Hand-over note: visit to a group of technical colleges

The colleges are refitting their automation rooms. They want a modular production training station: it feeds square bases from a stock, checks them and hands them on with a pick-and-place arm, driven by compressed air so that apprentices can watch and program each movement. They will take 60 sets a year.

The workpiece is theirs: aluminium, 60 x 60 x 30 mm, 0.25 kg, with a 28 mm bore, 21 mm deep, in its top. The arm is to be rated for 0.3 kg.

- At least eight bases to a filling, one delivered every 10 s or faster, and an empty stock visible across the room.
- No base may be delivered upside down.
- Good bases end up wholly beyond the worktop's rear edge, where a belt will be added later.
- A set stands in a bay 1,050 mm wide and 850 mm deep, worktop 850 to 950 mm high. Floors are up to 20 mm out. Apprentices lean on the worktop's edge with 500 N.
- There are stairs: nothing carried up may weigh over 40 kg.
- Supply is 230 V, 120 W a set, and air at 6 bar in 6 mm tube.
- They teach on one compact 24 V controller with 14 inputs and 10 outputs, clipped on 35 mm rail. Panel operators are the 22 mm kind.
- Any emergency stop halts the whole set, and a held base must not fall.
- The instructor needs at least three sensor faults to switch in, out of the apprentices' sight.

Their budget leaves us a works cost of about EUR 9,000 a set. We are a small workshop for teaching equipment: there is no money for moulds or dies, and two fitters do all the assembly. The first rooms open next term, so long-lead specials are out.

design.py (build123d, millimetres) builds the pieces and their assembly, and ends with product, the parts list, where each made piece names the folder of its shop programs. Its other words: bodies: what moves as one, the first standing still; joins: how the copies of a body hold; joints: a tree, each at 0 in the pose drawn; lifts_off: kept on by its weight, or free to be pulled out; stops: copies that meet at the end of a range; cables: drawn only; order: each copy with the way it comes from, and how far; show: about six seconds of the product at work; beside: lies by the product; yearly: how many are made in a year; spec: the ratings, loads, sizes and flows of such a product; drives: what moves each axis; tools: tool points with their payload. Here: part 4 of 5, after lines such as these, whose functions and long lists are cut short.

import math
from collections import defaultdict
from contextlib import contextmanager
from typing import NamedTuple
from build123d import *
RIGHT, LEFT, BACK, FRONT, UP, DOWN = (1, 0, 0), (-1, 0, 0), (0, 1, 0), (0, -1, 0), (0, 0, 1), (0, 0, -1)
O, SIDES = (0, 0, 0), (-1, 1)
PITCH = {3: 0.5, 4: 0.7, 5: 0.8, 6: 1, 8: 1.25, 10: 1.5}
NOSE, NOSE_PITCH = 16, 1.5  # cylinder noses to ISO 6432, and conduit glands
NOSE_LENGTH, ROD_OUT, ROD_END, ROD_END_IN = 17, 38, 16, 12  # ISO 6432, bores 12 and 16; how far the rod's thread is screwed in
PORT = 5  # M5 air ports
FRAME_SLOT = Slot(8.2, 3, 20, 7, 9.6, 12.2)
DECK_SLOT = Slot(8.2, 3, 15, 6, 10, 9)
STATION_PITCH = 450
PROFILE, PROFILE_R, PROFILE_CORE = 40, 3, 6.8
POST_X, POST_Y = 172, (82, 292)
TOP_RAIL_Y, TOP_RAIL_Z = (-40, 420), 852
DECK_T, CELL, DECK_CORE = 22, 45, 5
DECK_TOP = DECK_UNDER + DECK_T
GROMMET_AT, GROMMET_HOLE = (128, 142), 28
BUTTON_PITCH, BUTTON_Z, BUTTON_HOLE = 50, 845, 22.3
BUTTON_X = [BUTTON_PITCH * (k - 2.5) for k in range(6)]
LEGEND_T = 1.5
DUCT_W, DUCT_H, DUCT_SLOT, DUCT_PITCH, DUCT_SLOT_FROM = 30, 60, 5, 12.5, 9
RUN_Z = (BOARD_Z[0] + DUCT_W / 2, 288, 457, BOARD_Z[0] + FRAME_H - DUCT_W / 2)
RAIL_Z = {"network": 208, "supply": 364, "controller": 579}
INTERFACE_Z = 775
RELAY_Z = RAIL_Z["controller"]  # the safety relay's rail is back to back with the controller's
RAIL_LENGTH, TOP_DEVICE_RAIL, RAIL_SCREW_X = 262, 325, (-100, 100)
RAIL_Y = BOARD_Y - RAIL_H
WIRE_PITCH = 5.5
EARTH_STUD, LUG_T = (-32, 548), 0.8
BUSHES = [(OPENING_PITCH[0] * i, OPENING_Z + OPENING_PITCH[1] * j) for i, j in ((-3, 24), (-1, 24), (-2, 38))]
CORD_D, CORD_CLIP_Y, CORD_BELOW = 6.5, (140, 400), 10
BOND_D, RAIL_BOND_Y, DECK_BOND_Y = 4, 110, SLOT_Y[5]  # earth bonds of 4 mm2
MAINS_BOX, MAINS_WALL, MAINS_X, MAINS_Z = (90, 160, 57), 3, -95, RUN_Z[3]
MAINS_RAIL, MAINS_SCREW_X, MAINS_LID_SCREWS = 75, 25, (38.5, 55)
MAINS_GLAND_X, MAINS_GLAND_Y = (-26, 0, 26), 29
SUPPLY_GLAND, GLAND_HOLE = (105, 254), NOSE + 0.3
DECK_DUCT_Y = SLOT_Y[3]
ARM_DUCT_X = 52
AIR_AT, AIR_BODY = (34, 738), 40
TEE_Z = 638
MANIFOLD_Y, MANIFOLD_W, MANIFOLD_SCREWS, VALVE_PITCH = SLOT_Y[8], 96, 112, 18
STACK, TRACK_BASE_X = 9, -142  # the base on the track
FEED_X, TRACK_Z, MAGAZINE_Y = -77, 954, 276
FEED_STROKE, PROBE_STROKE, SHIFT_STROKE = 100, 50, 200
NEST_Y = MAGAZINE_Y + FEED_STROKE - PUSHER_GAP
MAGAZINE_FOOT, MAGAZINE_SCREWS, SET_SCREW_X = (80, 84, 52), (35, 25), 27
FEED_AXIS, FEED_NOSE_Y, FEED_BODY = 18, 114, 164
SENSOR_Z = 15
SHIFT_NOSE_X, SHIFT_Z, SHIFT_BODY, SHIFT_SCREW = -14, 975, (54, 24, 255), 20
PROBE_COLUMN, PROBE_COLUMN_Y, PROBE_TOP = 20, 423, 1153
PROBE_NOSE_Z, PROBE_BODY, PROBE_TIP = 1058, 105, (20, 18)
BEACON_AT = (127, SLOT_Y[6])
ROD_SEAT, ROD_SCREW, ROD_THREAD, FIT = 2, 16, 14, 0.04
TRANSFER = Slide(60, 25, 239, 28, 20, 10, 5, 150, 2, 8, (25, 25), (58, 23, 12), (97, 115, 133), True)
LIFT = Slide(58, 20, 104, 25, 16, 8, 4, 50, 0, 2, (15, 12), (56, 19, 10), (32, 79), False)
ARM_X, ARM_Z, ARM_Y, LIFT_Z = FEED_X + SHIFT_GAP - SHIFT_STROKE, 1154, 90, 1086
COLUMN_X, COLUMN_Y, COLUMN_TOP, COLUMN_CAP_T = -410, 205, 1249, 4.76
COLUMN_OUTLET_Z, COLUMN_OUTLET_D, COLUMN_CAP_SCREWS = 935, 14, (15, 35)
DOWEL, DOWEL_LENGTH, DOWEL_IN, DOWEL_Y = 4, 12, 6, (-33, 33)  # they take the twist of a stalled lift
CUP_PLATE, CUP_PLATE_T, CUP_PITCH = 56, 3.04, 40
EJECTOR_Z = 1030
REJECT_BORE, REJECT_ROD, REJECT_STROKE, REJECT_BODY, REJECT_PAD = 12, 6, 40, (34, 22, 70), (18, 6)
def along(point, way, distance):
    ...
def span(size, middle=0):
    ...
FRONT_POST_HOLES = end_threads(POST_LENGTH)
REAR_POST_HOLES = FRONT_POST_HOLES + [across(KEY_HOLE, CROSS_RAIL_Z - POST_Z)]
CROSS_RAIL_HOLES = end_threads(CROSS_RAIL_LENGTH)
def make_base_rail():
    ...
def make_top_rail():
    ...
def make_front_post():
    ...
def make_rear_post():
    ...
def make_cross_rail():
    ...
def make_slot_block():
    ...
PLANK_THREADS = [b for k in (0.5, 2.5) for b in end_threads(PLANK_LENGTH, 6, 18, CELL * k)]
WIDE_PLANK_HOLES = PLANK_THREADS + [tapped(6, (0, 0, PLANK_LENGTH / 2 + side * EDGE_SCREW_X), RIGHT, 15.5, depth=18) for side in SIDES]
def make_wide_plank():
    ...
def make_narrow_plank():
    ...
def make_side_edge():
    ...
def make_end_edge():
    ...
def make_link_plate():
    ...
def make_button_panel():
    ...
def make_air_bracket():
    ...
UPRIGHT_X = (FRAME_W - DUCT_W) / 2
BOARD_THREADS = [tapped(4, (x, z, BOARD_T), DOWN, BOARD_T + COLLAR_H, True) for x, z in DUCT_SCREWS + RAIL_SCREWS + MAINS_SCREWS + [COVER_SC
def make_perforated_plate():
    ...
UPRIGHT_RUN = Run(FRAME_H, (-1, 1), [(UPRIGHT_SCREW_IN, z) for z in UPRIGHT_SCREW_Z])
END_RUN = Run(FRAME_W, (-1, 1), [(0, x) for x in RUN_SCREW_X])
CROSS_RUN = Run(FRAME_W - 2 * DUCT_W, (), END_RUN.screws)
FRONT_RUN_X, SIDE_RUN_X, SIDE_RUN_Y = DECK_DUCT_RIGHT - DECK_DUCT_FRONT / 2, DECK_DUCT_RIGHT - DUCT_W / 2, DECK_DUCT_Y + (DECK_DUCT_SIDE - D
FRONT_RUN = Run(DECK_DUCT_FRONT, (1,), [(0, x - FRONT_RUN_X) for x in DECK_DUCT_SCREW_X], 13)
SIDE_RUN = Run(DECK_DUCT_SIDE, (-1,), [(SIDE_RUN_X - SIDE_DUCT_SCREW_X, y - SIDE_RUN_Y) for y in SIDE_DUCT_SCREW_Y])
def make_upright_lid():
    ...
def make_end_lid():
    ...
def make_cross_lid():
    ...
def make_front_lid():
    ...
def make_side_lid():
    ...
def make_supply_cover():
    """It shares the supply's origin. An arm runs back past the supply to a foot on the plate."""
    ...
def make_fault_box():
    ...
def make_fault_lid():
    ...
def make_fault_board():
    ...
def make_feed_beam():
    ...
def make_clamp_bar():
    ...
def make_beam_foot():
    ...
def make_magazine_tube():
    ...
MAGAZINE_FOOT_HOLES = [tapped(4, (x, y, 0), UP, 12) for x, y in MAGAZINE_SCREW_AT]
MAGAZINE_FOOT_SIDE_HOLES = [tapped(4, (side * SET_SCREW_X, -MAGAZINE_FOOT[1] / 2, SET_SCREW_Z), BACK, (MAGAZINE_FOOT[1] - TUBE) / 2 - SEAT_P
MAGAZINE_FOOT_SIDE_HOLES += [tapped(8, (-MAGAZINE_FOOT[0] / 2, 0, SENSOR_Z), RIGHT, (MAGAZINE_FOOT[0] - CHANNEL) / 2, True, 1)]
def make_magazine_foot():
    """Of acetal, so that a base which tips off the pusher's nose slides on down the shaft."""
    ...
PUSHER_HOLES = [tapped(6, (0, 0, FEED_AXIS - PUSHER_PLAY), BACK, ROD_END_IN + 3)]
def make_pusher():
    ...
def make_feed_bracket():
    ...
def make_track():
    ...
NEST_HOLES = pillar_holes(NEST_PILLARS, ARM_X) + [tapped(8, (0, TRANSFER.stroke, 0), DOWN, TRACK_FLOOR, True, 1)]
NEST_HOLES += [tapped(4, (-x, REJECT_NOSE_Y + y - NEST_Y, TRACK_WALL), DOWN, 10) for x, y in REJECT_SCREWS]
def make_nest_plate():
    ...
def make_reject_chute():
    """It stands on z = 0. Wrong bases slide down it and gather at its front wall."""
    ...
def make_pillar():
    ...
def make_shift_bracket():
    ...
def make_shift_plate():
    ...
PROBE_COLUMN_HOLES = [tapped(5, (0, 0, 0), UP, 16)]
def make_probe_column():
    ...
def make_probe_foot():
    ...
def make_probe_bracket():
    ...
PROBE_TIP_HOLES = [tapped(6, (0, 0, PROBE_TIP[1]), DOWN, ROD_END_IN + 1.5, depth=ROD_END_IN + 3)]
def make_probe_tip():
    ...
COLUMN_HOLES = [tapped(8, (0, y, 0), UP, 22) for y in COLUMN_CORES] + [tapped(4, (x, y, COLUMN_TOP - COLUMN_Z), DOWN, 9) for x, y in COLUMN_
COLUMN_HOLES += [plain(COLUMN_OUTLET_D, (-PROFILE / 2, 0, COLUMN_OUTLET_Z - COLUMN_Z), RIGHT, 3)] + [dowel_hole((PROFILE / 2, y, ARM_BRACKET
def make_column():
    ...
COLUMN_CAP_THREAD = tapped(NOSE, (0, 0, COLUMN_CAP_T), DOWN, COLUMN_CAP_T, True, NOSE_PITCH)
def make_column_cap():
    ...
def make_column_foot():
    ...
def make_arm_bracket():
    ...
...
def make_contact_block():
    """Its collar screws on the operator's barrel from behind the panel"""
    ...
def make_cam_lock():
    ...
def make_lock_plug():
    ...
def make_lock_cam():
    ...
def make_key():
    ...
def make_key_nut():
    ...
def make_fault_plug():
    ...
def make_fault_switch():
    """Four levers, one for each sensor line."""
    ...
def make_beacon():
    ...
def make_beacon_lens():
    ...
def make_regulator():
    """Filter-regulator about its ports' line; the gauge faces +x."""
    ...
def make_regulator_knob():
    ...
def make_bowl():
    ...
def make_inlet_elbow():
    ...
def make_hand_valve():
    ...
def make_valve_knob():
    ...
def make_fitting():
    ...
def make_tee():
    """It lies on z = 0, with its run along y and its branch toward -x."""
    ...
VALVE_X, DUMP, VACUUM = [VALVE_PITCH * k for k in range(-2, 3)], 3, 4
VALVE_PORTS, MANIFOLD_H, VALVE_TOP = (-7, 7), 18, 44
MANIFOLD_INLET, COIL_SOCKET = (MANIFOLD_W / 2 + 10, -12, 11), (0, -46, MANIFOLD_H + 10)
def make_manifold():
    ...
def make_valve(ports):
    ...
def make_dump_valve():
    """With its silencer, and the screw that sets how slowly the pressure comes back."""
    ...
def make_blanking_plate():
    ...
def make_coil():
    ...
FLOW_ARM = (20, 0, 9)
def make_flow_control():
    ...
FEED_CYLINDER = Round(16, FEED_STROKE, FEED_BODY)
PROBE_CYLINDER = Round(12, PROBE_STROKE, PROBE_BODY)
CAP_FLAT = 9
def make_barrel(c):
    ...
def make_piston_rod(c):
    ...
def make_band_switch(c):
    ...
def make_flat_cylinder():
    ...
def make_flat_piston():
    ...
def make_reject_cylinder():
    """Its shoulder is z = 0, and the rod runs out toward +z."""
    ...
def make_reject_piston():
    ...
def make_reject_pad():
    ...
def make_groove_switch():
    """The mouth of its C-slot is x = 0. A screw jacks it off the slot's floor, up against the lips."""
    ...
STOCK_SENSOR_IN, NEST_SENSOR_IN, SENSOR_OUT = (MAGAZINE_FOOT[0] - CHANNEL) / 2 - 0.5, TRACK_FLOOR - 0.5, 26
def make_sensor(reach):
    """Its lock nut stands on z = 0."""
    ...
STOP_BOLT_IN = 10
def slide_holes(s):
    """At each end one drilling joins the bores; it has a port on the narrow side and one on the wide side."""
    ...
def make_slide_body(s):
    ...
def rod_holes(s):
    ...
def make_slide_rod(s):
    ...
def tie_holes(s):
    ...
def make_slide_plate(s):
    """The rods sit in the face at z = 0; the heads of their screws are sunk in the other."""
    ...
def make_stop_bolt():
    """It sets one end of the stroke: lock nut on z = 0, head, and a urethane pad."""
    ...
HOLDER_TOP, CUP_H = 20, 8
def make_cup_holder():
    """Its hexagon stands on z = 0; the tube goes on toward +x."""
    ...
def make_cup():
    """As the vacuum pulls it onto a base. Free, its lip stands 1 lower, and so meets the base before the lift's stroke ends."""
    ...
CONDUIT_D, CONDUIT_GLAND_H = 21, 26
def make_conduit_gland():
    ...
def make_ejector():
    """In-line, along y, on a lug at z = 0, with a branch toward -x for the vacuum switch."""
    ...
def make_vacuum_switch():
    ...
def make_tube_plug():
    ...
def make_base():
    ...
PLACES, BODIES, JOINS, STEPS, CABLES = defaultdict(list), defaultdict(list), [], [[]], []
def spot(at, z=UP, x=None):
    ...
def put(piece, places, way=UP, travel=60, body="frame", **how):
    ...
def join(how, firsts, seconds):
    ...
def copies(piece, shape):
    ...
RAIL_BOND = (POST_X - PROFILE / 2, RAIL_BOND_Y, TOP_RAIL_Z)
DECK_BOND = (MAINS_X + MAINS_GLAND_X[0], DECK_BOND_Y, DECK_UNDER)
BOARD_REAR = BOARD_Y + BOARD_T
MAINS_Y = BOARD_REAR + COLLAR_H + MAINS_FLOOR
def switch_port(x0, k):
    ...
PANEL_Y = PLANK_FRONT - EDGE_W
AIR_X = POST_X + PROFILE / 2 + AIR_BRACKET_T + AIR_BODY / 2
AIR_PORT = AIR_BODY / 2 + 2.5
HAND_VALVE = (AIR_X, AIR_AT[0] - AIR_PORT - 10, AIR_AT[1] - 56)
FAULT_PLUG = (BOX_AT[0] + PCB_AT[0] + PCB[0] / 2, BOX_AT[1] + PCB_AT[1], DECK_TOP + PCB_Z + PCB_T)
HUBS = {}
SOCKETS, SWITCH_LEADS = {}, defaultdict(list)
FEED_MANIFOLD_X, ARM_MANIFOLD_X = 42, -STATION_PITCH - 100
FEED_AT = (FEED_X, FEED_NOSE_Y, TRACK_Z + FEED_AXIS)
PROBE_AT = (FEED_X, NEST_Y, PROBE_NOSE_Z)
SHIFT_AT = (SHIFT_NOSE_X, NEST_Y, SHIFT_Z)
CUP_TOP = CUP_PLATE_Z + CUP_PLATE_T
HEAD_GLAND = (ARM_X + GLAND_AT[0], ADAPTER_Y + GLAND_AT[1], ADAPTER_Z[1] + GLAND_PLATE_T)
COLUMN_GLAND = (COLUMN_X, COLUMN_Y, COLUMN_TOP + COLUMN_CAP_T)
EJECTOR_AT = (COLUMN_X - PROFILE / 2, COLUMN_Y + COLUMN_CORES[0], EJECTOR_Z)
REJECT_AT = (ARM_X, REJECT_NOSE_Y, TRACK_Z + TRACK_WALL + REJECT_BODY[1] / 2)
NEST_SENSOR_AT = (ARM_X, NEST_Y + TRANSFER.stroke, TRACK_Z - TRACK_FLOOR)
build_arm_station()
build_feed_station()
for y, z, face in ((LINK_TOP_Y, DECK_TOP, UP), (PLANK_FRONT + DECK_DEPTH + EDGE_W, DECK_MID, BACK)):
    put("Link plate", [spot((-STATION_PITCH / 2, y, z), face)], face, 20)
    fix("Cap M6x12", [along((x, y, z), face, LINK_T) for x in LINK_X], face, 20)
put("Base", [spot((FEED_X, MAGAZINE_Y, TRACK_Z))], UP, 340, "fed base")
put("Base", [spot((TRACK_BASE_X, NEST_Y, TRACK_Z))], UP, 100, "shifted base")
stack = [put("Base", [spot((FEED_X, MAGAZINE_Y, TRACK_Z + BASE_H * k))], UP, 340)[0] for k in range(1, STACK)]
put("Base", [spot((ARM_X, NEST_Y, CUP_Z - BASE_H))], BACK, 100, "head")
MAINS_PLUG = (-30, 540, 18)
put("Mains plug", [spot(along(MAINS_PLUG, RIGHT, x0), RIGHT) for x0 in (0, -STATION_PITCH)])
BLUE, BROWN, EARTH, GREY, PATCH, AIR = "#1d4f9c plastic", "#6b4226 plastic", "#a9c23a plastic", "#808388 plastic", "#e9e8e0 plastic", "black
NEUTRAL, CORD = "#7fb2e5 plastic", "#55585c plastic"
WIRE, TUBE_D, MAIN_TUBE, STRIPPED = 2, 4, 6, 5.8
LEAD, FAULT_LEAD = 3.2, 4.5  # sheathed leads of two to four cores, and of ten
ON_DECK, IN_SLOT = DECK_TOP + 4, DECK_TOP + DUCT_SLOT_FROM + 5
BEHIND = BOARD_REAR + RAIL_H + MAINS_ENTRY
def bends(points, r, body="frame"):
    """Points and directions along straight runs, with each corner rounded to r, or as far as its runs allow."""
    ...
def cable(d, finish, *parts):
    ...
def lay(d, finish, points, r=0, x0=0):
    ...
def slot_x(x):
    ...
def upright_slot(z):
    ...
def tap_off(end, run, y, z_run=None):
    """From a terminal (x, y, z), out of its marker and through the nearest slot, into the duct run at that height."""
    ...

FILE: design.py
def wire_mains(x0):
    """Outside the box and the supply's cover, 230 V runs only in sheathed cable, and in no duct."""
    y, half = MAINS_Y + MAINS_GLAND_Y, MAINS_BOX[1] / 2 - GLAND_THREAD
    glands, terminals = [MAINS_X + x for x in MAINS_GLAND_X], ways(3, MAINS_EARTH_X)

    def to_terminal(k, side):
        """From gland k, at the top or bottom of the box, to its earth terminal."""
        points = [(glands[k], y, half + GLAND_H), (glands[k], y, half - 8), (terminals[k], MAINS_Y + TERMINAL_ENTRY, half - 28), (terminals[k], MAINS_Y + TERMINAL_ENTRY, TERMINAL[0][0])]
        return [(*p[:2], MAINS_Z + side * p[2]) for p in points]

    # The cord is gripped twice on the top rail and by its gland; the supply's lead by a gland at each end
    x, z = POST_X - PROFILE / 2 - CORD_D / 2 - 1, TOP_RAIL_Z - CORD_BELOW
    floor = [along(MAINS_PLUG, RIGHT, 52), (120, MAINS_PLUG[1], 18), (138, 450, 130), (150, 440, 255), (194, 440, 385), (193, 440, 600), (201, 445, 750), (185, 465, z), (x, 440, z)]
    lay(CORD_D, CORD, floor + [(x, y, z), (110, y, 828), (glands[2], y, 828), (glands[2], y, MAINS_Z + half - 2)], 24, x0)
    (gx, gz), front, supply = SUPPLY_GLAND, RAIL_Y - SUPPLY_ENTRY, ways(4, SUPPLY_X)
    entry = RAIL_Z["supply"] - SUPPLY[1] / 2
    sheath = entry - MARKER_LENGTH - 12
    lay(CORD_D, CORD, [(glands[2], y, MAINS_Z - half + 2), (glands[2], y, 550), (glands[2], 140, 510), (gx, 140, 330), (gx, 140, gz), (gx, 30, gz), (supply[1], front, gz), (supply[1], front, sheath)], 22, x0)
    cores = ((EARTH, terminals[2], TERMINAL_ENTRY, TERMINAL[0][0]), *((finish, BREAKER_X + x, MAINS_ENTRY, BREAKER_H / 2) for finish, x in zip((NEUTRAL, BROWN), BREAKER_POLES)))
    for k, (finish, x, depth, height) in enumerate(cores):
        for side in SIDES:
            start, drop = (glands[2] + 2 * k - 2, y, MAINS_Z + side * (half - 2)), (0, 0, -side)
            lay(WIRE, finish, [start, along(start, drop, 7 + 2 * k), (x, MAINS_Y + depth, MAINS_Z + side * (BREAKER_H / 2 + 7)), (x, MAINS_Y + depth, MAINS_Z + side * (height - 5))], x0=x0)
        start, x = (supply[1] + 2 - 2 * k, front, sheath), supply[2 - k]
        lay(WIRE, finish, [start, along(start, UP, 3), (x, front, sheath + 9), (x, front, entry + STRIPPED)], x0=x0)
    # Earth bonds: deck, top rail, plate, and the front terminals
    lift, inside = LUG_T + LUG_BARREL / 2, LUG_REACH - 7
    (x, lug_y, z), (u, v) = DECK_BOND, EARTH_STUD
    lay(BOND_D, EARTH, [(x, lug_y - inside, z - lift), (x, y, z - lift)] + to_terminal(0, 1), x0=x0)
    x, lug_y, z = RAIL_BOND
    lay(BOND_D, EARTH, [(x - lift, lug_y - inside, z), (x - lift, 76, z), (glands[1] + 30, 76, z), (glands[1], y, z - 8)] + to_terminal(1, 1), x0=x0)
    lay(BOND_D, EARTH, [(u - inside, BOARD_REAR + lift, v), (u - 30, BOARD_REAR + lift, v), (glands[1], y, v)] + to_terminal(1, -1), x0=x0)
    (u, v), x, front = BUSHES[1], slot_x(EARTH_X), RAIL_Y - TERMINAL_ENTRY
    ahead = [(EARTH_X, front, RAIL_Z["supply"] + TERMINAL[0][0]), (EARTH_X, front, 410), (x, front, 430), (x, front, v), (u, 48, v), (u, 80, v)]
    lay(BOND_D, EARTH, ahead + [(u - 22, 80, v + 18), (glands[0], y, 540)] + to_terminal(0, -1), x0=x0)


TAKEN, PANEL_SOCKET, RELAY_SOCKET, DECK_SOCKET = defaultdict(list), 0, 6, 7


def hub_lead(x0, socket, run=30):
    """A lead's start: in its plug, and straight on toward the front."""
    at = along(HUB_SOCKETS[socket], RIGHT, x0)
    TAKEN[x0].append(at)
    return [along(at, FRONT, PLUG_LENGTH - 5), along(at, FRONT, PLUG_LENGTH + run)]

def wire_board(x0, blocks):
    low, mid, top = upright_slot(RUN_Z[1]), upright_slot(RUN_Z[2]), RUN_Z[3]
    z_plc, z_rail = RAIL_Z["controller"], RAIL_Z["supply"]
    lanes = [12 + 2.6 * k for k in range(15)]
    relay_bush, _, hub_bush = BUSHES

    def wire(points, finish=BLUE):
        lay(WIRE, finish, points, x0=x0)

    def plc(count, middle, side):
        return [(x, RAIL_Y - PLC_ENTRY, z_plc + side * (PLC[1] / 2 - 8)) for x in ways(count, PLC_X + middle)]

    field = [(INTERFACE_X + x, RAIL_Y - INTERFACE_ENTRY, INTERFACE_Z - 22) for x in INTERFACE_WAYS[: INPUTS + OUTPUTS]]
    plus, zero, *extra = ([(at, RAIL_Y - BLOCK_ENTRY, INTERFACE_Z - 17) for at in block_ways(*held)] for held in blocks)
    # Way 0 of a block is its feed. The controller takes L+, M, earth and the inputs' common on top, the outputs' L+ and M below
    power, minus, earth, common = plc(4, PLC_POWER, 1)
    pairs = [(plus[1], power), (zero[1], minus), (zero[2], common), *zip(field, plc(INPUTS, PLC_INPUTS, 1))]
    for k, (a, b) in enumerate(pairs):
        y, z = lanes[k % 3], top - 6 + 2.4 * (k // 3)
        wire(tap_off(a, top, y, z) + tap_off(b, top, y, z)[::-1])
    for third in extra:
        wire(tap_off(plus[2], top, lanes[3], top + 5) + tap_off(third[0], top, lanes[3], top + 5)[::-1])
    for k, (a, b) in enumerate(zip([(extra or [plus])[0][-1], zero[3], *field[INPUTS:]], plc(OUTPUTS + 2, PLC_OUTPUTS, -1))):
        y = lanes[k + 3]
        wire(tap_off(a, top, y, top - 4) + [(UPRIGHT_X, y, top - 4), (UPRIGHT_X, y, mid)] + tap_off(b, RUN_Z[2], y, mid)[::-1])
    supply, switch = ways(4, SUPPLY_X), ways(3, SWITCH_X)

    def to_switch(x):
        y = RAIL_Y - 25
        return [(slot_x(x), y, RUN_Z[1]), (slot_x(x), y, RUN_Z[1] - 19), (x, y, RUN_Z[1] - 38), (x, y, RAIL_Z["network"] + SWITCH_Z + SWITCH[1] / 2 - 5)]

    # The first strip is +24 V, the second 0 V
    for s, (middle, block_feed) in enumerate(zip(STRIP_X, (plus[0], zero[0]))):
        above, below = ([(x, RAIL_Y - TERMINAL_ENTRY, z_rail + side * TERMINAL[0][0]) for x in ways(STRIP_WAYS, middle)[:4]] for side in (1, -1))
        y = lanes[5 + s]
        wire(tap_off(above[0], RUN_Z[2], y, mid) + [(-UPRIGHT_X, y, mid), (-UPRIGHT_X, y, top)] + tap_off(block_feed, top, y)[::-1])
        for k in (1, 2):
            y = lanes[2 * s + k - 1]
            wire(tap_off(above[k], RUN_Z[2], y, RUN_Z[2] - 4) + tap_off((supply[2 * s + k - 1], RAIL_Y - SUPPLY_ENTRY, z_rail + SUPPLY[1] / 2), RUN_Z[2], y, RUN_Z[2] - 4)[::-1])
        y, x, z, pole = lanes[7 + s], slot_x(relay_bush[0]), relay_bush[1] + 2.5 - 5 * s, RELAY_X + 11 * s - 5.5
        wire(tap_off(above[3], RUN_Z[2], y) + [(x, y, RUN_Z[2]), (x, y, z), (x, BEHIND - 8, z), (pole, BEHIND, z + 8), (pole, BEHIND, RELAY_Z - 44)])
        wire(tap_off(below[0], RUN_Z[1], below[0][1], RUN_Z[1] + 3 * s) + to_switch(switch[s]))
        for k in (1, 2, 3):
            n = 3 * s + k
            y, x, z, hub = lanes[8 + n], slot_x(hub_bush[0]), hub_bush[1] + 1.2 * n - 4.2, ways(6, HUB_SUPPLY_X)[n - 1]
            rear = [(x, 70 + 2.5 * n, z), (x, 70 + 2.5 * n, 814), (hub, 200, 814), (hub, 230, HUB_ROWS[0]), (hub, HUB_FACE + STRIPPED, HUB_ROWS[0])]
            wire(tap_off(below[k], RUN_Z[1], below[k][1], low) + [(-UPRIGHT_X + 22, y, low), (-UPRIGHT_X, y, low), (-UPRIGHT_X, y, top), (x, y, top), (x, y, z)] + rear)
    # The front terminals earth the controller and the network switch
    above, below = ((EARTH_X - WIRE_PITCH, RAIL_Y - TERMINAL_ENTRY, z_rail + side * TERMINAL[0][0]) for side in (1, -1))
    y = lanes[4]
    wire(tap_off(above, RUN_Z[2], y, mid) + [(-UPRIGHT_X, y, mid), (-UPRIGHT_X, y, top + 3)] + tap_off(earth, top, y, top + 3)[::-1], EARTH)
    wire(tap_off(below, RUN_Z[1], below[1], RUN_Z[1] - 3) + to_switch(switch[2]), EARTH)
    # Panel: one lead to each contact block, and the stop button's two safety contacts to the relay
    rear, z = PANEL_Y + 39, BUTTON_Z + CONTACT_ENTRY
    for k, x in enumerate(BUTTON_X):
        start = hub_lead(x0, PANEL_SOCKET + k)
        lay(LEAD, GREY, start + [(start[0][0], 170, z), (x0 + x, 20, z), (x0 + x, rear, z)], 14)
    z = BUTTON_Z - CONTACT_ENTRY
    lay(4, GREY, [(BUTTON_X[0], rear, z), (BUTTON_X[0], 20, z), (RELAY_X - 5.5, 76, z), (RELAY_X - 5.5, BEHIND, 780), (RELAY_X - 5.5, BEHIND, RELAY_Z + 44)], 20, x0)
    x = x0 + RELAY_X + 5.5
    lay(4, GREY, hub_lead(x0, RELAY_SOCKET) + [(x, 130, 790), (x, BEHIND, 740), (x, BEHIND, RELAY_Z + 44)], 20)
    # Patch lead from the controller to the switch
    x, plug, slot = PLC_X + PLC_LAN, along(switch_port(0, 2), FRONT, 25), slot_x(50)
    loop = [plug, along(plug, FRONT, 35), (30, -92, 135), (15, -75, 215), (slot, -10, 225), (slot, 30, 190), (slot, 30, 135)]
    run = [(slot, 30, 134), (slot, 30, RUN_Z[0]), (-UPRIGHT_X, 30, RUN_Z[0]), (-UPRIGHT_X, 14, mid - DUCT_PITCH), (slot_x(x), 14, mid - DUCT_PITCH), (slot_x(x), 14, 479), (x, RAIL_Y - PLC_ENTRY, 497), (x, RAIL_Y - PLC_ENTRY, 512)]
    cable(4.6, PATCH, *(bends([along(p, RIGHT, x0) for p in part], r)[:last] for part, r, last in ((loop, 60, -1), (run, 14, None))))


RING = len(HUB_SOCKETS) - DECK_SOCKET


def from_hub(x0, k, z=IN_SLOT):
    """A field lead's start: out of the hub, and up through the deck in a ring round the air tube."""
    angle = math.tau * k / RING
    x, y = x0 + GROMMET_AT[0] + 9.6 * math.cos(angle), GROMMET_AT[1] + 9.6 * math.sin(angle)
    round_tube = [(x + 16, y + 40, 826), (x, y, 826)] if k >= RING - 2 else [(x, y, 854)]
    return hub_lead(x0, len(HUB_SOCKETS) - 1 - k) + round_tube + [(x, y, z)]


WORK, HOME = 0, 1  # a valve's ports: under pressure with its coil on, and with its coil off


def to_valve(manifold, valve, port, z=966):
    at = (manifold + VALVE_X[valve], MANIFOLD_Y + VALVE_PORTS[port])
    return [(*at, z), (*at, DECK_TOP + VALVE_TOP - 6)]


def to_coil(manifold, valve):
    x, y, z = manifold + VALVE_X[valve], MANIFOLD_Y + COIL_SOCKET[1] - PLUG_LENGTH, DECK_TOP + COIL_SOCKET[2]
    return [(x, y - 42, ON_DECK), (x, y - 12, z), (x, y + 5, z)]


def out_of(axis, k, length=25):
    """k counts a cylinder's ports from its z = 0: the nose of a round or flat one, the rods' end of the lift, the front of the transfer."""
    at, way = SOCKETS[axis][k]
    return [along(at, way, -6), along(at, way, length)]


def plumb_station(x0, manifold, past, to_box):
    fitting, (gx, gy) = (x0 + AIR_X, AIR_AT[0] + AIR_PORT + 4, AIR_AT[1]), (x0 + GROMMET_AT[0], GROMMET_AT[1])
    inlet = along(Vector(manifold, MANIFOLD_Y, DECK_TOP) + Vector(MANIFOLD_INLET), LEFT, 6)
    lay(MAIN_TUBE, AIR, [fitting, (fitting[0], gy, fitting[2]), (gx, gy, fitting[2] + 30), (gx, gy, 932), (past, gy + 45, 922), (past, *inlet[1:]), inlet], 22)
    plug = along(along(FAULT_PLUG, RIGHT, x0 + 18), UP, 3.5)
    lay(FAULT_LEAD, GREY, from_hub(x0, RING - 1) + to_box + [(to_box[-1][0], *plug[1:]), plug])


def plumb_feeder():
    m, side, duct = FEED_MANIFOLD_X, PROBE_AT[0] + CAP_FLAT + FLOW_ARM[2], SIDE_RUN_X - DUCT_W / 2
    plumb_station(0, m, 152, [(duct - 14, 115, IN_SLOT), (191, 115, IN_SLOT), (191, 45, IN_SLOT - 4)])
    lay(TUBE_D, AIR, out_of("feed", 1, 35) + [(-42, 80, 988), (-16, 125, 960), (-2, 240, 966)] + to_valve(m, 0, WORK), 30)
    lay(TUBE_D, AIR, out_of("feed", 0, 30) + [(-12, 150, 968), (-8, 250, 974)] + to_valve(m, 0, HOME, 974), 20)
    for k, port, over in ((0, HOME, [(side, NEST_Y - 16, 1150), (side, NEST_Y - 16, 1206)]), (1, WORK, [])):
        x, y, z, lane = side - 3, PROBE_COLUMN_Y - 4 + 6 * k, 958 + 6 * k, 34 + 5 * k
        lay(TUBE_D, AIR, out_of("probe", k, (18, 27)[k]) + over + [(x, y, 1206 - 6 * k), (x, y, 960), (-25, 438 + 6 * k, 925), (lane, 438 + 6 * k, 915), (lane, 332, 915), (lane, 332, z)] + to_valve(m, 1, port, z), 22)
    lay(TUBE_D, AIR, out_of("shift", 0, 18) + to_valve(m, 2, HOME, SHIFT_Z), 18)
    lay(TUBE_D, AIR, out_of("shift", 1, 80) + to_valve(m, 2, WORK, SHIFT_Z), 18)
    for k in range(VACUUM):
        lay(LEAD, GREY, from_hub(0, 8 - k) + [(100, 140 + 6 * k, ON_DECK), (m + VALVE_X[k], 148 + 6 * k, ON_DECK)] + to_coil(m, k))
    # The beacon's lead is stripped, and each core goes to its terminal
    x, y = BEACON_AT
    lay(LEAD, GREY, from_hub(0, 4) + [(x, y - 36, 905), (x, y - 26, 905)])
    for pole, finish in zip(SIDES, (BROWN, BLUE)):
        lay(WIRE, finish, [(x + pole, y - 26, 905), (x + pole, y - 22, 905), (x + 2 * pole, y - 14, 905), (x + 2 * pole, y - 7, 905)])
    x, z = FEED_X - MAGAZINE_FOOT[0] / 2 - SENSOR_OUT, TRACK_Z + SENSOR_Z
    lay(LEAD, GREY, from_hub(0, 9) + [(95, 125, ON_DECK), (x - 16, 125, ON_DECK), (x - 16, MAGAZINE_Y, ON_DECK), (x - 16, MAGAZINE_Y, z), (x, MAGAZINE_Y, z)])
    # The front duct takes the feed's switch leads, the side duct those of shift and probe
    x, z = FEED_X + FEED_CYLINDER.bore / 2 + 4, FEED_AT[2]
    for k, ends in enumerate(([(-25, 40, z), (x, 40, z), (x, FEED_NOSE_Y - 44, z)], [(-25, 20, z), (x, 20, z), (x, FEED_NOSE_Y + 46 - FEED_BODY, z)])):
        slot, y = FRONT_RUN_X + DUCT_PITCH * (2 + k), DECK_DUCT_Y + 3 - 6 * k
        lay(LEAD, GREY, from_hub(0, 10 + k) + [(slot, 108, IN_SLOT), (slot, y, IN_SLOT), (-25, y, IN_SLOT - 4), (-25, y, z)] + ends)
    y = NEST_Y - PROBE_CYLINDER.bore / 2 - 4
    for k, z in enumerate((PROBE_NOSE_Z + 32, PROBE_NOSE_Z + PROBE_BODY - 34)):
        slot, x = SIDE_RUN_Y - DUCT_PITCH * (9 - k), 191 - 4 * k
        lay(LEAD, GREY, from_hub(0, k) + [(duct - 12, slot, IN_SLOT), (x, slot, IN_SLOT), (x, 452 + 4 * k, ON_DECK + 3), (-92, 452 + 4 * k, ON_DECK), (-92, 428 - 4 * k, 960), (-92, 428 - 4 * k, z), (-100, y, z), (FEED_X - 3.5, y, z)])
    for k, end in enumerate(SWITCH_LEADS["shift"][::-1]):
        slot, x, out = SIDE_RUN_Y - DUCT_PITCH * (7 - k), 183 - 4 * k, SIDE_RUN_Y + DUCT_PITCH * (5 + k)
        lay(LEAD, GREY, from_hub(0, 2 + k) + [(duct - 12, slot, IN_SLOT + 4), (x, slot, IN_SLOT + 4), (x, out, IN_SLOT + 4), (duct - 14, out, IN_SLOT + 4), (duct - 14, 326, end[2]), (end[0], 326, end[2]), end])


ARCH_Z = 1335


def arch(dx=0, dy=0, foot=0):
    """The conduit's bow, from the column to the head."""
    a, b = Vector(*COLUMN_GLAND[:2], ARCH_Z) + Vector(dx, dy), Vector(*HEAD_GLAND[:2], ARCH_Z) + Vector(dx, dy)
    way, r, up = (b - a).normalized(), (b - a).length / 2, Vector(UP)
    turns = [(body, math.radians(angle)) for body, angle in (("frame", 0), ("frame", 45), ("carriage", 135), ("carriage", 180))]
    bow = [(body, (a + b) / 2 - way * r * math.cos(t) + up * r * math.sin(t), way * math.sin(t) + up * math.cos(t)) for body, t in turns]
    ends = [("frame", Vector(a.X, a.Y, COLUMN_GLAND[2] + foot), up), ("carriage", Vector(b.X, b.Y, HEAD_GLAND[2] + foot), -up)]
    return [[body, [round(v, 2) for v in at], [round(v, 3) for v in heading]] for body, at, heading in ends[:1] + bow + ends[1:]]


def plumb_arm():
    x0, m = -STATION_PITCH, ARM_MANIFOLD_X
    duct = x0 + ARM_DUCT_X
    plumb_station(x0, m, -345, [(duct + 7 * DUCT_PITCH, 108, IN_SLOT), (duct + 7 * DUCT_PITCH, DECK_DUCT_Y, IN_SLOT), (-246, DECK_DUCT_Y, IN_SLOT), (-246, 30, IN_SLOT - 4)])
    reject, transfer, lift = range(DUMP)
    for k in range(len(VALVE_X)):
        slot, y, x = duct + DUCT_PITCH * (6 - k), DECK_DUCT_Y - 10 + 3.5 * k, m - 36 + 9 * k
        lay(LEAD, GREY, from_hub(x0, 13 - k) + [(slot, 108, IN_SLOT), (slot, y, IN_SLOT), (x, y, IN_SLOT - 2), (x, 130, ON_DECK)] + to_coil(m, k))
    cable(CONDUIT_D, "#33363d plastic", arch(foot=CONDUIT_GLAND_H - 8))
    (cx, cy, _), (hx, hy, hz), outside = COLUMN_GLAND, HEAD_GLAND, COLUMN_X - PROFILE / 2 - 32
    ex, ey = EJECTOR_AT[0] - 7, EJECTOR_AT[1] - 14

    def to_head(d, finish, place, start, end, last=()):
        """Five lines lie in a ring in grommet, glands and conduit."""
        dx, dy = 3.7 * math.cos(math.tau * place / 5), 3.7 * math.sin(math.tau * place / 5)
        z = COLUMN_OUTLET_Z - dx
        rise = bends(start + [(outside, cy + dy, z), (cx + dx, cy + dy, z), (cx + dx, cy + dy, COLUMN_TOP - 20)], 3.2 * d)
        cable(d, finish, rise, arch(dx, dy, 8), bends([(hx + dx, hy + dy, hz - 8), (hx + dx, hy + dy, end[0])] + end[1:], 3.2 * d, "carriage"), last)

    to_head(TUBE_D, AIR, 1, to_valve(m, lift, HOME)[::-1] + [(-500, cy + 28, 945)], [1165, (hx + 8, NEST_Y + 19, 1142)] + out_of("Lift", 0, 18)[::-1])
    socket_at = SOCKETS["Lift"][1][0]
    to_head(TUBE_D, AIR, 0, to_valve(m, lift, WORK, 972)[::-1] + [(-500, cy + 14, 945)], [1150, (hx + 4, socket_at[1], 1150), (hx + 4, *socket_at[1:]), along(socket_at, RIGHT, 6)])
    # The vacuum tube hangs in a loop behind the head, which the lift's stroke draws out
    x, (front, rear), z = ARM_X - CUP_PITCH / 2 - 5, span(CUP_PITCH, NEST_Y), CUP_TOP + HOLDER_TOP
    start = [(ex, ey, EJECTOR_Z - 42), (ex, ey, 960), (outside - 28, ey, 945), (outside - 28, cy + 2, 936)]
    to_head(TUBE_D, AIR, 2, start, [1165, (hx - 8, rear + 20, 1158), (hx - 10, rear + 62, 1146)], bends([(x - 32, rear + 62, z + 8), (x - 32, rear, z), (x + 3, rear, z)], 22, "head"))
    right = x + CUP_PITCH + 10
    for y in (front, rear):
        cable(TUBE_D, AIR, bends([(x + 7, y, z), (right - 7, y, z)], 14, "head"))
    cable(TUBE_D, AIR, bends([(right - 3, front, z), (right + 22, front, z), (right + 22, rear, z), (right - 3, rear, z)], CUP_PITCH / 2, "head"))
    for k, end in enumerate(SWITCH_LEADS["Lift"]):
        start = from_hub(x0, 7 + k) + [(-360, 138 - 5 * k, ON_DECK), (outside - 22 - 4 * k, 138 - 5 * k, ON_DECK), (outside - 22 - 4 * k, cy - 3, 936)]
        to_head(LEAD, GREY, 3 + k, start, [end[2], end])
    lay(TUBE_D, AIR, to_valve(m, VACUUM, WORK, 968)[::-1] + [(-447, 225, 990), (-440, 215, 1085), (ex, ey, 1085), (ex, ey, EJECTOR_Z + 16)], 18)
    lay(LEAD, GREY, from_hub(x0, 6) + [(-360, 146, ON_DECK), (-462, 146, ON_DECK), (-462, 150, 1045), (ex, ey - 29, 1045), (ex, ey - 29, EJECTOR_Z - 17)])
    back = COLUMN_Y + PROFILE + 4
    for k, port in enumerate((WORK, HOME)):
        x, y = COLUMN_X + 8 - 5 * k, back + 5 + 5 * k
        lay(TUBE_D, AIR, out_of("Transfer", k, (75, 30)[k]) + [(-320, y, 1180), (x, y, 1160 + 8 * k), (x, y, 985), (-480, 275, 982 + 6 * k)] + to_valve(m, transfer, port, 982 + 6 * k), 20)
    for k, end in enumerate(SWITCH_LEADS["Transfer"]):
        x, beside = COLUMN_X + 13 + 4 * k, end[0] + 12
        lay(LEAD, GREY, from_hub(x0, 5 - k) + [(-358 + 4 * k, 175, ON_DECK), (-358 + 4 * k, 264, 915), (x, back, 935), (x, back, 1150), (-310, back, 1204), (beside, 225 + 10 * k, 1204), (beside, end[1], 1204), (beside, *end[1:]), end])
    # The reject's tubes and leads keep below the base that the head carries over them
    for k, port in enumerate((HOME, WORK)):
        start = out_of("reject", k, 14)
        lay(TUBE_D, AIR, start + [(m + VALVE_X[reject] + 20 - 50 * k, start[1][1], 974)] + to_valve(m, reject, port, 974))
    ends = [[(ARM_X - 66, 450, ON_DECK), (*NEST_SENSOR_AT[:2], ON_DECK), along(NEST_SENSOR_AT, DOWN, SENSOR_OUT)]]
    ends += [[(ARM_X - 70 - 4 * k, end[1], ON_DECK), (ARM_X - 70 - 4 * k, *end[1:]), end] for k, end in enumerate(SWITCH_LEADS["reject"])]
    for k, end in enumerate(ends):
        lay(LEAD, GREY, from_hub(x0, 1 + k) + [(-330 - 4 * k, 185 - 6 * k, ON_DECK), (end[0][0], 315, ON_DECK)] + end)


def link_stations():
    x0, tee = -STATION_PITCH, (POST_X + 12, POST_Y[1] + PROFILE / 2 + 6, TEE_Z)
    out = along(HAND_VALVE, DOWN, 20)
    lay(MAIN_TUBE, AIR, [out, along(out, DOWN, 110), (210, 85, 385), (175, 175, 425), (132, 240, 620), (135, 335, 700), (235, 345, 690), (238, 345, 555), (*tee[:2], 545), along(tee, DOWN, 14)], 70)
    out = along(out, RIGHT, x0)
    lay(MAIN_TUBE, AIR, [along(tee, UP, 14), along(tee, UP, 85), (110, 335, 720), (60, 300, 470), (-225, 200, 440), (out[0], 50, 500), along(out, DOWN, 70), out], 70)
    a, b = (along(switch_port(x, 3), FRONT, 25) for x in (0, x0))
    lay(4.6, PATCH, [a, along(a, FRONT, 35), (25, -95, 128), (-10, -50, 150), (-110, -22, 112), (-290, -22, 86), (-400, -80, 105), along(b, FRONT, 65), b], 60)
    # The stop link puts both stop buttons in series in both channels of each safety relay
    a, b = ((x + RELAY_X + 5.5, BEHIND - MAINS_ENTRY + LINK_ENTRY, RELAY_Z + 44) for x in (0, x0))
    lay(5, GREY, [a, along(a, UP, 50), (a[0], 190, 790), (-130, 215, 800), (-320, 215, 800), (b[0] + 10, 190, 790), along(b, UP, 50), b], 30)


for station, held in ((0, FEED_BLOCKS), (-STATION_PITCH, ARM_BLOCKS)):
    wire_mains(station)
    wire_board(station, held)
plumb_feeder()
plumb_arm()
link_stations()
for station, sockets in TAKEN.items():
    join("press", put("Lead plug", [spot(at) for at in sockets], path=[along(O, FRONT, 12), along(O, DOWN, 100)]), HUBS[station])

if __name__ == "__main__":
    assembly = Compound(children=[
        *copies("Cross rail", make_cross_rail()),  # Cross rail
        *copies("Post plate", make_post_plate()),  # Post plate
        *copies("Button M8x30", make_button_screw(8, 30)),  # Button M8x30
        *copies("Rear post", make_rear_post()),  # Rear post
        *copies("Base rail", make_base_rail()),  # Base rail
        *copies("Front post", make_front_post()),  # Front post
        *copies("T-nut M6", make_t_nut(6, DECK_SLOT)),  # T-nut M6
        *copies("Frame T-nut M6", make_t_nut(6, FRAME_SLOT)),  # Frame T-nut M6
        *copies("Top rail", make_top_rail()),  # Top rail
        *copies("T-nut M4", make_t_nut(4, DECK_SLOT)),  # T-nut M4
        *copies("Frame T-nut M4", make_t_nut(4, FRAME_SLOT)),  # Frame T-nut M4
        *copies("Bond washer", washer(6.4, 12, LUG_T)),  # Bond washer
        *copies("Bond lug", make_lug(6)),  # Bond lug
        *copies("Cord clip", make_cord_clip()),  # Cord clip
        *copies("Button M4x8", make_button_screw(4, 8)),  # Button M4x8
        *copies("Slot block", make_slot_block()),  # Slot block
        *copies("End cap", make_end_cap()),  # End cap
        *copies("Wide plank", make_wide_plank()),  # Wide plank
        *copies("Narrow plank", make_narrow_plank()),  # Narrow plank
        *copies("End edge", make_end_edge()),  # End edge
        *copies("Cap M6x45", make_cap_screw(6, 45)),  # Cap M6x45
        *copies("Side edge", make_side_edge()),  # Side edge
        *copies("Deck corner", make_deck_corner()),  # Deck corner
        *copies("Grommet", make_bush(GROMMET_HOLE, DECK_T)),  # Grommet
        *copies("Cap M6x35", make_cap_screw(6, 35)),  # Cap M6x35
        *copies("Deck hub", make_deck_hub()),  # Deck hub
        *copies("Lead plug", make_lead_plug()),  # Lead plug
        *copies("Button M4x10", make_button_screw(4, 10)),  # Button M4x10
        *copies("Perforated plate", make_perforated_plate()),  # Perforated plate
        *copies("Board bush", make_board_bush()),  # Board bush
        *copies("Toothed washer", washer(4.3, 8, LUG_T)),  # Toothed washer
        *copies("Earth lug", make_lug(4)),  # Earth lug
        *copies("Nut M4", make_nut("ISO4032 M4")),  # Nut M4
        *copies("Upright duct", make_duct(UPRIGHT_RUN)),  # Upright duct
        *copies("End duct", make_duct(END_RUN)),  # End duct
        *copies("Cross duct", make_duct(CROSS_RUN)),  # Cross duct
        *copies("Button M4x6", make_button_screw(4, 6)),  # Button M4x6
        *copies("Device rail", make_rail(RAIL_LENGTH)),  # Device rail
        *copies("Long device rail", make_rail(TOP_DEVICE_RAIL)),  # Long device rail
        *copies("Mains box", make_mains_box()),  # Mains box
        *copies("Cable gland", make_cable_gland()),  # Cable gland
        *copies("Gland nut", make_nut("gland M16x1.5")),  # Gland nut
        *copies("Mains rail", make_rail(MAINS_RAIL)),  # Mains rail
        *copies("Breaker", make_breaker()),  # Breaker
        *copies("Mains lid", make_mains_lid()),  # Mains lid
        *copies("Safety relay", make_safety_relay()),  # Safety relay
        *copies("Earth terminals", make_terminals(3)),  # Earth terminals
        *copies("Distribution block", make_distribution_block()),  # Distribution block
        *copies("Interface", make_interface()),  # Interface
        *copies("Controller", make_controller()),  # Controller
        *copies("End stop", make_end_stop()),  # End stop
        *copies("Markers 4", make_markers(4)),  # Markers 4
        *copies("Network plug", make_network_plug()),  # Network plug
        *copies("Supply", make_supply()),  # Supply
        *copies("Markers 3", make_markers(3)),  # Markers 3
        *copies("Terminals", make_terminals(STRIP_WAYS)),  # Terminals
        *copies("Bridge", make_comb(6)),  # Bridge
        *copies("Plungers", make_comb(4)),  # Plungers
        *copies("Markers 2", make_markers(2)),  # Markers 2
        *copies("Markers 6", make_markers(6)),  # Markers 6
        *copies("Markers 14", make_markers(INPUTS)),  # Markers 14
        *copies("Network switch", make_network_switch()),  # Network switch
        *copies("Upright lid", make_upright_lid()),  # Upright lid
        *copies("End lid", make_end_lid()),  # End lid
        *copies("Cross lid", make_cross_lid()),  # Cross lid
        *copies("Supply cover", make_supply_cover()),  # Supply cover
        *copies("Cap M6x10", make_cap_screw(6, 10)),  # Cap M6x10
        *copies("Foot base", make_foot_base()),  # Foot base
        *copies("Foot stud", make_foot_stud()),  # Foot stud
        *copies("Foot nut", make_nut("ISO4032 M10")),  # Foot nut
        *copies("Foot washer", washer(10.5, 20, 2)),  # Foot washer
        *copies("Ribbon", make_ribbon()),  # Ribbon
        *copies("Button panel", make_button_panel()),  # Button panel
        *copies("Stop disc", washer(BUTTON_HOLE, 60, LEGEND_T)),  # Stop disc
        *copies("Legend", make_legend()),  # Legend
        *copies("Emergency bezel", make_bezel()),  # Emergency bezel
        *copies("Emergency mushroom", make_mushroom()),  # Emergency mushroom
        *copies("Selector bezel", make_bezel()),  # Selector bezel
        *copies("Selector knob", make_selector_knob()),  # Selector knob
        *copies("Start bezel", make_bezel()),  # Start bezel
        *copies("Start cap", make_button_cap()),  # Start cap
        *copies("Stop bezel", make_bezel()),  # Stop bezel
        *copies("Stop cap", make_button_cap()),  # Stop cap
        *copies("Reset bezel", make_bezel()),  # Reset bezel
        *copies("Reset cap", make_button_cap()),  # Reset cap
        *copies("Contact block", make_contact_block()),  # Contact block
        *copies("Air bracket", make_air_bracket()),  # Air bracket
        *copies("Regulator", make_regulator()),  # Regulator
        *copies("Regulator knob", make_regulator_knob()),  # Regulator knob
        *copies("Bowl", make_bowl()),  # Bowl
        *copies("Fitting", make_fitting()),  # Fitting
        *copies("Inlet elbow", make_inlet_elbow()),  # Inlet elbow
        *copies("Hand valve", make_hand_valve()),  # Hand valve
        *copies("Valve knob", make_valve_knob()),  # Valve knob
        *copies("Fault box", make_fault_box()),  # Fault box
        *copies("Fault board", make_fault_board()),  # Fault board
        *copies("Fault plug", make_fault_plug()),  # Fault plug
        *copies("Fault switch", make_fault_switch()),  # Fault switch
        *copies("Board screw", make_tapping_screw(2.2, 6.5)),  # Board screw
        *copies("Fault lid", make_fault_lid()),  # Fault lid
        *copies("Cam lock", make_cam_lock()),  # Cam lock
        *copies("Lock plug", make_lock_plug()),  # Lock plug
        *copies("Lock cam", make_lock_cam()),  # Lock cam
        *copies("Button M3x6", make_button_screw(3, 6)),  # Button M3x6
        *copies("Key", make_key()),  # Key
        *copies("Key nut", make_key_nut()),  # Key nut
        *copies("Lid screw", make_tapping_screw(2.9, 13)),  # Lid screw
        *copies("Valve", make_valve(VALVE_PORTS)),  # Valve
        *copies("Dump valve", make_dump_valve()),  # Dump valve
        *copies("Vacuum valve", make_valve(VALVE_PORTS[:1])),  # Vacuum valve
        *copies("Blanking plate", make_blanking_plate()),  # Blanking plate
        *copies("Manifold", make_manifold()),  # Manifold
        *copies("Coil", make_coil()),  # Coil
        *copies("Tube plug", make_tube_plug()),  # Tube plug
        *copies("Cap M4x12", make_cap_screw(4, 12)),  # Cap M4x12
        *copies("Pillar", make_pillar()),  # Pillar
        *copies("Nest plate", make_nest_plate()),  # Nest plate
        *copies("Cap M6x60", make_cap_screw(6, 60)),  # Cap M6x60
        *copies("Nest sensor", make_sensor(NEST_SENSOR_IN)),  # Nest sensor
        *copies("Reject chute", make_reject_chute()),  # Reject chute
        *copies("Reject cylinder", make_reject_cylinder()),  # Reject cylinder
        *copies("Reject piston", make_reject_piston()),  # Reject piston
        *copies("Reject pad", make_reject_pad()),  # Reject pad
        *copies("Column foot", make_column_foot()),  # Column foot
        *copies("Column", make_column()),  # Column
        *copies("Button M8x25", make_button_screw(8, 25)),  # Button M8x25
        *copies("Column cap", make_column_cap()),  # Column cap
        *copies("Column bush", make_bush(COLUMN_OUTLET_D, 3)),  # Column bush
        *copies("Conduit gland", make_conduit_gland()),  # Conduit gland
        *copies("Button M4x12", make_button_screw(4, 12)),  # Button M4x12
        *copies("Dowel", make_dowel()),  # Dowel
        *copies("Cap M6x20", make_cap_screw(6, 20)),  # Cap M6x20
        *copies("Ejector", make_ejector()),  # Ejector
        *copies("Vacuum switch", make_vacuum_switch()),  # Vacuum switch
        *copies("Transfer body", make_slide_body(TRANSFER)),  # Transfer body
        *copies("Transfer rod", make_slide_rod(TRANSFER)),  # Transfer rod
        *copies("Stop bolt", make_stop_bolt()),  # Stop bolt
        *copies("Tie plate", make_slide_plate(TRANSFER)),  # Tie plate
        *copies("Transfer screw", make_cap_screw(TRANSFER.screw, ROD_SCREW)),  # Transfer screw
        *copies("Groove switch", make_groove_switch()),  # Groove switch
        *copies("Port plug", make_set_screw(PORT, 4)),  # Port plug
        *copies("Flow control", make_flow_control()),  # Flow control
        *copies("Arm bracket", make_arm_bracket()),  # Arm bracket
        *copies("Cap M4x16", make_cap_screw(4, 16)),  # Cap M4x16
        *copies("Cap M6x12", make_cap_screw(6, 12)),  # Cap M6x12
        *copies("Adapter", make_adapter()),  # Adapter
        *copies("Lift body", make_slide_body(LIFT)),  # Lift body
        *copies("Lift rod", make_slide_rod(LIFT)),  # Lift rod
        *copies("Lift plate", make_slide_plate(LIFT)),  # Lift plate
        *copies("Lift screw", make_cap_screw(LIFT.screw, ROD_SCREW)),  # Lift screw
        *copies("Cup plate", make_cup_plate()),  # Cup plate
        *copies("Cup holder", make_cup_holder()),  # Cup holder
        *copies("Thin nut M6", make_nut("ISO4035 M6")),  # Thin nut M6
        *copies("Cup", make_cup()),  # Cup
        *copies("Cap M4x30", make_cap_screw(4, 30)),  # Cap M4x30
        *copies("Gland plate", make_gland_plate()),  # Gland plate
        *copies("Nose nut", make_nut("ISO4035 M16x1.5")),  # Nose nut
        *copies("Tee", make_tee()),  # Tee
        *copies("Front duct", make_duct(FRONT_RUN)),  # Front duct
        *copies("Side duct", make_duct(SIDE_RUN)),  # Side duct
        *copies("Front lid", make_front_lid()),  # Front lid
        *copies("Side lid", make_side_lid()),  # Side lid
        *copies("Beacon", make_beacon()),  # Beacon
        *copies("Beacon lens", make_beacon_lens()),  # Beacon lens
        *copies("Feed beam", make_feed_beam()),  # Feed beam
        *copies("Beam foot", make_beam_foot()),  # Beam foot
        *copies("Cap M6x30", make_cap_screw(6, 30)),  # Cap M6x30
        *copies("Feed bracket", make_feed_bracket()),  # Feed bracket
        *copies("Feed cylinder", make_barrel(FEED_CYLINDER)),  # Feed cylinder
        *copies("Feed piston", make_piston_rod(FEED_CYLINDER)),  # Feed piston
        *copies("Pusher", make_pusher()),  # Pusher
        *copies("Feed switch", make_band_switch(FEED_CYLINDER)),  # Feed switch
        *copies("Magazine foot", make_magazine_foot()),  # Magazine foot
        *copies("Clamp bar", make_clamp_bar()),  # Clamp bar
        *copies("Cap M4x45", make_cap_screw(4, 45)),  # Cap M4x45
        *copies("Stock sensor", make_sensor(STOCK_SENSOR_IN)),  # Stock sensor
        *copies("Probe foot", make_probe_foot()),  # Probe foot
        *copies("Probe column", make_probe_column()),  # Probe column
        *copies("Button M5x16", make_button_screw(5, 16)),  # Button M5x16
        *copies("Small T-nut", make_small_t_nut()),  # Small T-nut
        *copies("Probe cap", make_probe_cap()),  # Probe cap
        *copies("Track", make_track()),  # Track
        *copies("Shift bracket", make_shift_bracket()),  # Shift bracket
        *copies("Shift cylinder", make_flat_cylinder()),  # Shift cylinder
        *copies("Shift piston", make_flat_piston()),  # Shift piston
        *copies("Cap M5x16", make_cap_screw(5, 16)),  # Cap M5x16
        *copies("Shift plate", make_shift_plate()),  # Shift plate
        *copies("Cap M6x16", make_cap_screw(6, 16)),  # Cap M6x16
        *copies("Probe bracket", make_probe_bracket()),  # Probe bracket

        *copies("Probe cylinder", make_barrel(PROBE_CYLINDER)),  # Probe cylinder
        *copies("Probe piston", make_piston_rod(PROBE_CYLINDER)),  # Probe piston
        *copies("Probe tip", make_probe_tip()),  # Probe tip
        *copies("Probe switch", make_band_switch(PROBE_CYLINDER)),  # Probe switch
        *copies("Magazine tube", make_magazine_tube()),  # Magazine tube
        *copies("Set screw M4x8", make_set_screw(4, 8)),  # Set screw M4x8
        *copies("Link plate", make_link_plate()),  # Link plate
        *copies("Base", make_base()),  # Base
        *copies("Mains plug", make_mains_plug()),  # Mains plug
    ])


def thread(male, d, start, end, pitch=0):
    return {"male": male, "d": d, "pitch": pitch or PITCH[d], "from": start, "to": end}


def tappings(bores):
    return [thread(False, b.tap, b.at, along(b.at, b.way, b.tapped), b.pitch) for b in bores if b.tap]


def made(name, material, finish, bores=(), **more):
    threads = tappings(bores)
    return {name: {"folder": name.lower().replace(" ", "_"), "material": material, "finish": finish, **({"threads": threads} if threads else {}), **more}}


def bought(name, kind, finish, material, grams, *threads, **more):
    return {name: {"bought": kind, "finish": finish, "material": material, "grams": grams, **({"threads": list(threads)} if threads else {}), **more}}


EXTRUDED, PLATE, SHEET, STEEL = "aluminium 6063-T6", "aluminium 6061-T6", "aluminium 5052-H32", "steel DC01"
ALU, ZINC, DUCT_GREY, BLACK, CREAM, WHITE = "aluminium", "zinc steel", "#8f9092 plastic", "#18191c plastic", "#dcdacb plastic", "#ecece8 plastic"
STRIP = "eight bridged push-in terminals 2.5 mm2, rail clip"


def slide_kind(s):
    return f"double-acting twin-rod air cylinder, bore {s.bore}, stroke {s.stroke}, magnetic" + ", through rods, stroke adjusters" * s.through


def slide_parts(name, s, plate, grams):
    return {
        **bought(f"{name} body", slide_kind(s), ALU, EXTRUDED, grams[0], *tappings(slide_holes(s))),
        **bought(f"{name} rod", slide_kind(s), "chrome", "hardened shaft steel", grams[1], *tappings(rod_holes(s))),
        **bought(f"{name} screw", slide_kind(s), ZINC, "steel C45", s.screw - 2, thread(True, s.screw, O, (0, 0, -ROD_SCREW))),
        **bought(plate, slide_kind(s), ALU, PLATE, grams[2], *tappings(tie_holes(s))),
    }


def t_nut(name, m, spring):
    return bought(name, f"roll-in T-nut M{m} for slot 8, with spring {spring} and earthing ridges", ZINC, "mild steel S235", 10 - m / 2, thread(False, m, (0, 0, -0.5), (0, 0, -7.5)))


def sensor(name, reach):
    return bought(name, "inductive sensor M8, flush, 3 mm on all metals, 24 V", "nickel", "brass C360", 15, thread(True, 8, O, (0, 0, -reach), 1))


def round_cylinder(name, c, grams):
    kind = f"double-acting air cylinder ISO 6432, bore {c.bore}, stroke {c.stroke}, magnetic"
    ports = [thread(False, PORT, (CAP_FLAT, 0, z), (CAP_FLAT - 4, 0, z)) for z in c.ports]
    return {
        **bought(f"{name} cylinder", kind, "stainless steel", "stainless steel 304", grams[0], thread(True, NOSE, O, (0, 0, NOSE_LENGTH), NOSE_PITCH), *ports),
        **bought(f"{name} piston", kind, "chrome", "stainless steel 304", grams[1], thread(True, 6, (0, 0, ROD_OUT - ROD_END), (0, 0, ROD_OUT))),
        **bought(f"{name} switch", f"reed switch 24 V with barrel clip for bore {c.bore}", BLACK, "PA6", 8),
    }


def operator(name, head, kind, finish, grams):
    return {**bought(f"{name} bezel", f"22 mm {kind}", "chrome", "zinc", 30, thread(True, BARREL[0], O, (0, 0, -BARREL[2]), BARREL[1])), **bought(f"{name} {head}", f"22 mm {kind}", finish, "PA6", grams)}


def standard(prefix, norm):
    return {name: {"bought": f"{norm} {name.split()[-1]}", "finish": ZINC} for name in PLACES if name.startswith(prefix + " M")}


def newtons(area, bar):
    return round(area * bar / 10)


def disc(d):
    return math.pi * d * d / 4


FLAT_CYLINDER = "double-acting flat air cylinder, oval bore 25, stroke 200, magnetic"
REJECT_CYLINDER = f"double-acting compact air cylinder, bore {REJECT_BORE}, stroke {REJECT_STROKE}, magnetic"
AIR_UNIT, VALVES = "filter-regulator G1/8 with gauge, 0.05 to 0.85 MPa", "valve terminal with soft-start dump valve and solenoid valves, 24 V 0.4 W"
LOCK = "cam lock 12 mm, quarter turn, key drawn at both ends"
AXES = [
    ("feed", "frame", "pusher", FEED_AT, BACK, FEED_STROKE, ("Feed cylinder-1", "Feed piston-1"), disc(FEED_CYLINDER.bore), 200),
    ("probe", "frame", "probe", PROBE_AT, DOWN, PROBE_STROKE, ("Probe cylinder-1", "Probe piston-1"), disc(PROBE_CYLINDER.bore), 150),
    ("shift", "frame", "shifter", SHIFT_AT, LEFT, SHIFT_STROKE, ("Shift cylinder-1", "Shift piston-1"), disc(25), 300),
    ("transfer", "frame", "carriage", (ARM_X, ARM_Y, ARM_Z), BACK, TRANSFER.stroke, ("Transfer body-1", "Transfer rod-1"), 2 * (disc(TRANSFER.bore) - disc(TRANSFER.rod)), 300),
    ("lift", "carriage", "head", (ARM_X, NEST_Y, LIFT_Z), DOWN, LIFT.stroke, ("Lift body-1", "Lift rod-1"), 2 * (disc(LIFT.bore) - disc(LIFT.rod)), 150),
    ("reject", "frame", "rejector", REJECT_AT, FRONT, REJECT_STROKE, ("Reject cylinder-1", "Reject piston-1"), disc(REJECT_BORE), 150),
]
FED, SHIFTED = NEST_Y - MAGAZINE_Y, TRACK_BASE_X - ARM_X
LOOSE_BASES = [("fed base", (FEED_X, MAGAZINE_Y, TRACK_Z), BACK, FED), ("shifted base", (TRACK_BASE_X, NEST_Y, TRACK_Z), LEFT, SHIFTED)]
AFTER = {"feed": {"after": {"fed base": FED}}, "shift": {"after": {"shifted base": SHIFTED}}}

product = {
    "name": "Modular production training station: base feeder with pick-and-place arm",
    "yearly": 60,
    "pieces": {
        **made("Base rail", EXTRUDED, ALU),
        **made("Top rail", EXTRUDED, ALU),
        **made("Front post", EXTRUDED, ALU, FRONT_POST_HOLES),
        **made("Rear post", EXTRUDED, ALU, REAR_POST_HOLES),
        **made("Cross rail", EXTRUDED, ALU, CROSS_RAIL_HOLES),
        **made("Slot block", EXTRUDED, ALU),
        **made("Wide plank", EXTRUDED, ALU, WIDE_PLANK_HOLES),
        **made("Narrow plank", EXTRUDED, ALU, PLANK_THREADS),
        **made("Side edge", EXTRUDED, ALU),
        **made("End edge", EXTRUDED, ALU),
        **made("Link plate", "mild steel S235", ZINC),
        **made("Button panel", SHEET, "#d4d5d6 paint"),
        **made("Air bracket", STEEL, "#55565a paint"),
        **made("Perforated plate", STEEL, "#6f6a61 paint", BOARD_THREADS),
        **{name: piece for kind in ("Upright", "End", "Cross", "Front", "Side") for name, piece in made(f"{kind} lid", "PVC", DUCT_GREY).items()},
        **made("Supply cover", "PC V0", "#8b8d90 plastic"),
        **made("Fault box", "PA12", "#2b2d33 plastic"),
        **made("Fault lid", "PA12", "#2b2d33 plastic"),
        **made("Fault board", "FR4", "green"),
        **made("Feed beam", EXTRUDED, ALU),
        **made("Clamp bar", "mild steel S235", ZINC),
        **made("Beam foot", PLATE, ALU),
        **made("Magazine tube", EXTRUDED, "#c4c9cd paint"),
        **made("Magazine foot", "acetal (POM)", "#c4c9cd plastic", MAGAZINE_FOOT_HOLES + MAGAZINE_FOOT_SIDE_HOLES),
        **made("Pusher", "acetal (POM)", BLACK, PUSHER_HOLES),
        **made("Feed bracket", "mild steel S235", ZINC),
        **made("Track", PLATE, ALU),
        **made("Nest plate", PLATE, ALU, NEST_HOLES),
        **made("Reject chute", "PA12", "#2b2d33 plastic"),
        **made("Pillar", PLATE, ALU),
        **made("Shift bracket", "mild steel S235", ZINC),
        **made("Shift plate", PLATE, ALU),
        **made("Probe column", EXTRUDED, ALU, PROBE_COLUMN_HOLES),
        **made("Probe foot", PLATE, ALU),
        **made("Probe bracket", PLATE, ALU),
        **made("Probe tip", "acetal (POM)", WHITE, PROBE_TIP_HOLES),
        **made("Column", EXTRUDED, ALU, COLUMN_HOLES),
        **made("Column cap", "mild steel S235", "#18191c paint", [COLUMN_CAP_THREAD]),
        **made("Column foot", PLATE, ALU),
        **made("Arm bracket", "mild steel S235", ZINC),
        **slide_parts("Transfer", TRANSFER, "Tie plate", (680, 270, 45)),
        **slide_parts("Lift", LIFT, "Lift plate", (250, 50, 30)),
        **bought("Stop bolt", slide_kind(TRANSFER), "brass", "brass C360", 3, thread(True, 4, O, (0, 0, -STOP_BOLT_IN))),
        **made("Adapter", PLATE, ALU, ADAPTER_HOLES + ADAPTER_TOP_HOLES),
        **made("Gland plate", SHEET, ALU),
        **made("Cup plate", SHEET, ALU),
        **standard("Cap", "ISO4762"),
        **standard("Button", "ISO7380"),
        **standard("Set screw", "ISO4026"),
        **standard("Thin nut", "ISO4035"),
        **standard("Nut", "ISO4032"),
        "Foot nut": {"bought": "ISO4032 M10"},
        "Foot washer": {"bought": "ISO7089 M10"},
        "Nose nut": {"bought": "ISO4035 M16x1.5"},
        "Dowel": {"bought": f"ISO2338 {DOWEL}x{DOWEL_LENGTH}"},
        "Cable gland": {"bought": "GLAND M16", "finish": "#8b8d90 plastic"},
        "Board screw": {"bought": "TAPPING 2.2x6.5"},
        "Lid screw": {"bought": "TAPPING 2.9x13"},
        **bought("Port plug", "hexagon socket port plug M5 with sealant", "blackened steel", "mild steel S235", 0.5, thread(True, PORT, O, (0, 0, -4))),
        **{name: piece for m in (4, 6) for kind, spring in (("T-nut", "ball"), ("Frame T-nut", "leaf")) for name, piece in t_nut(f"{kind} M{m}", m, spring).items()},
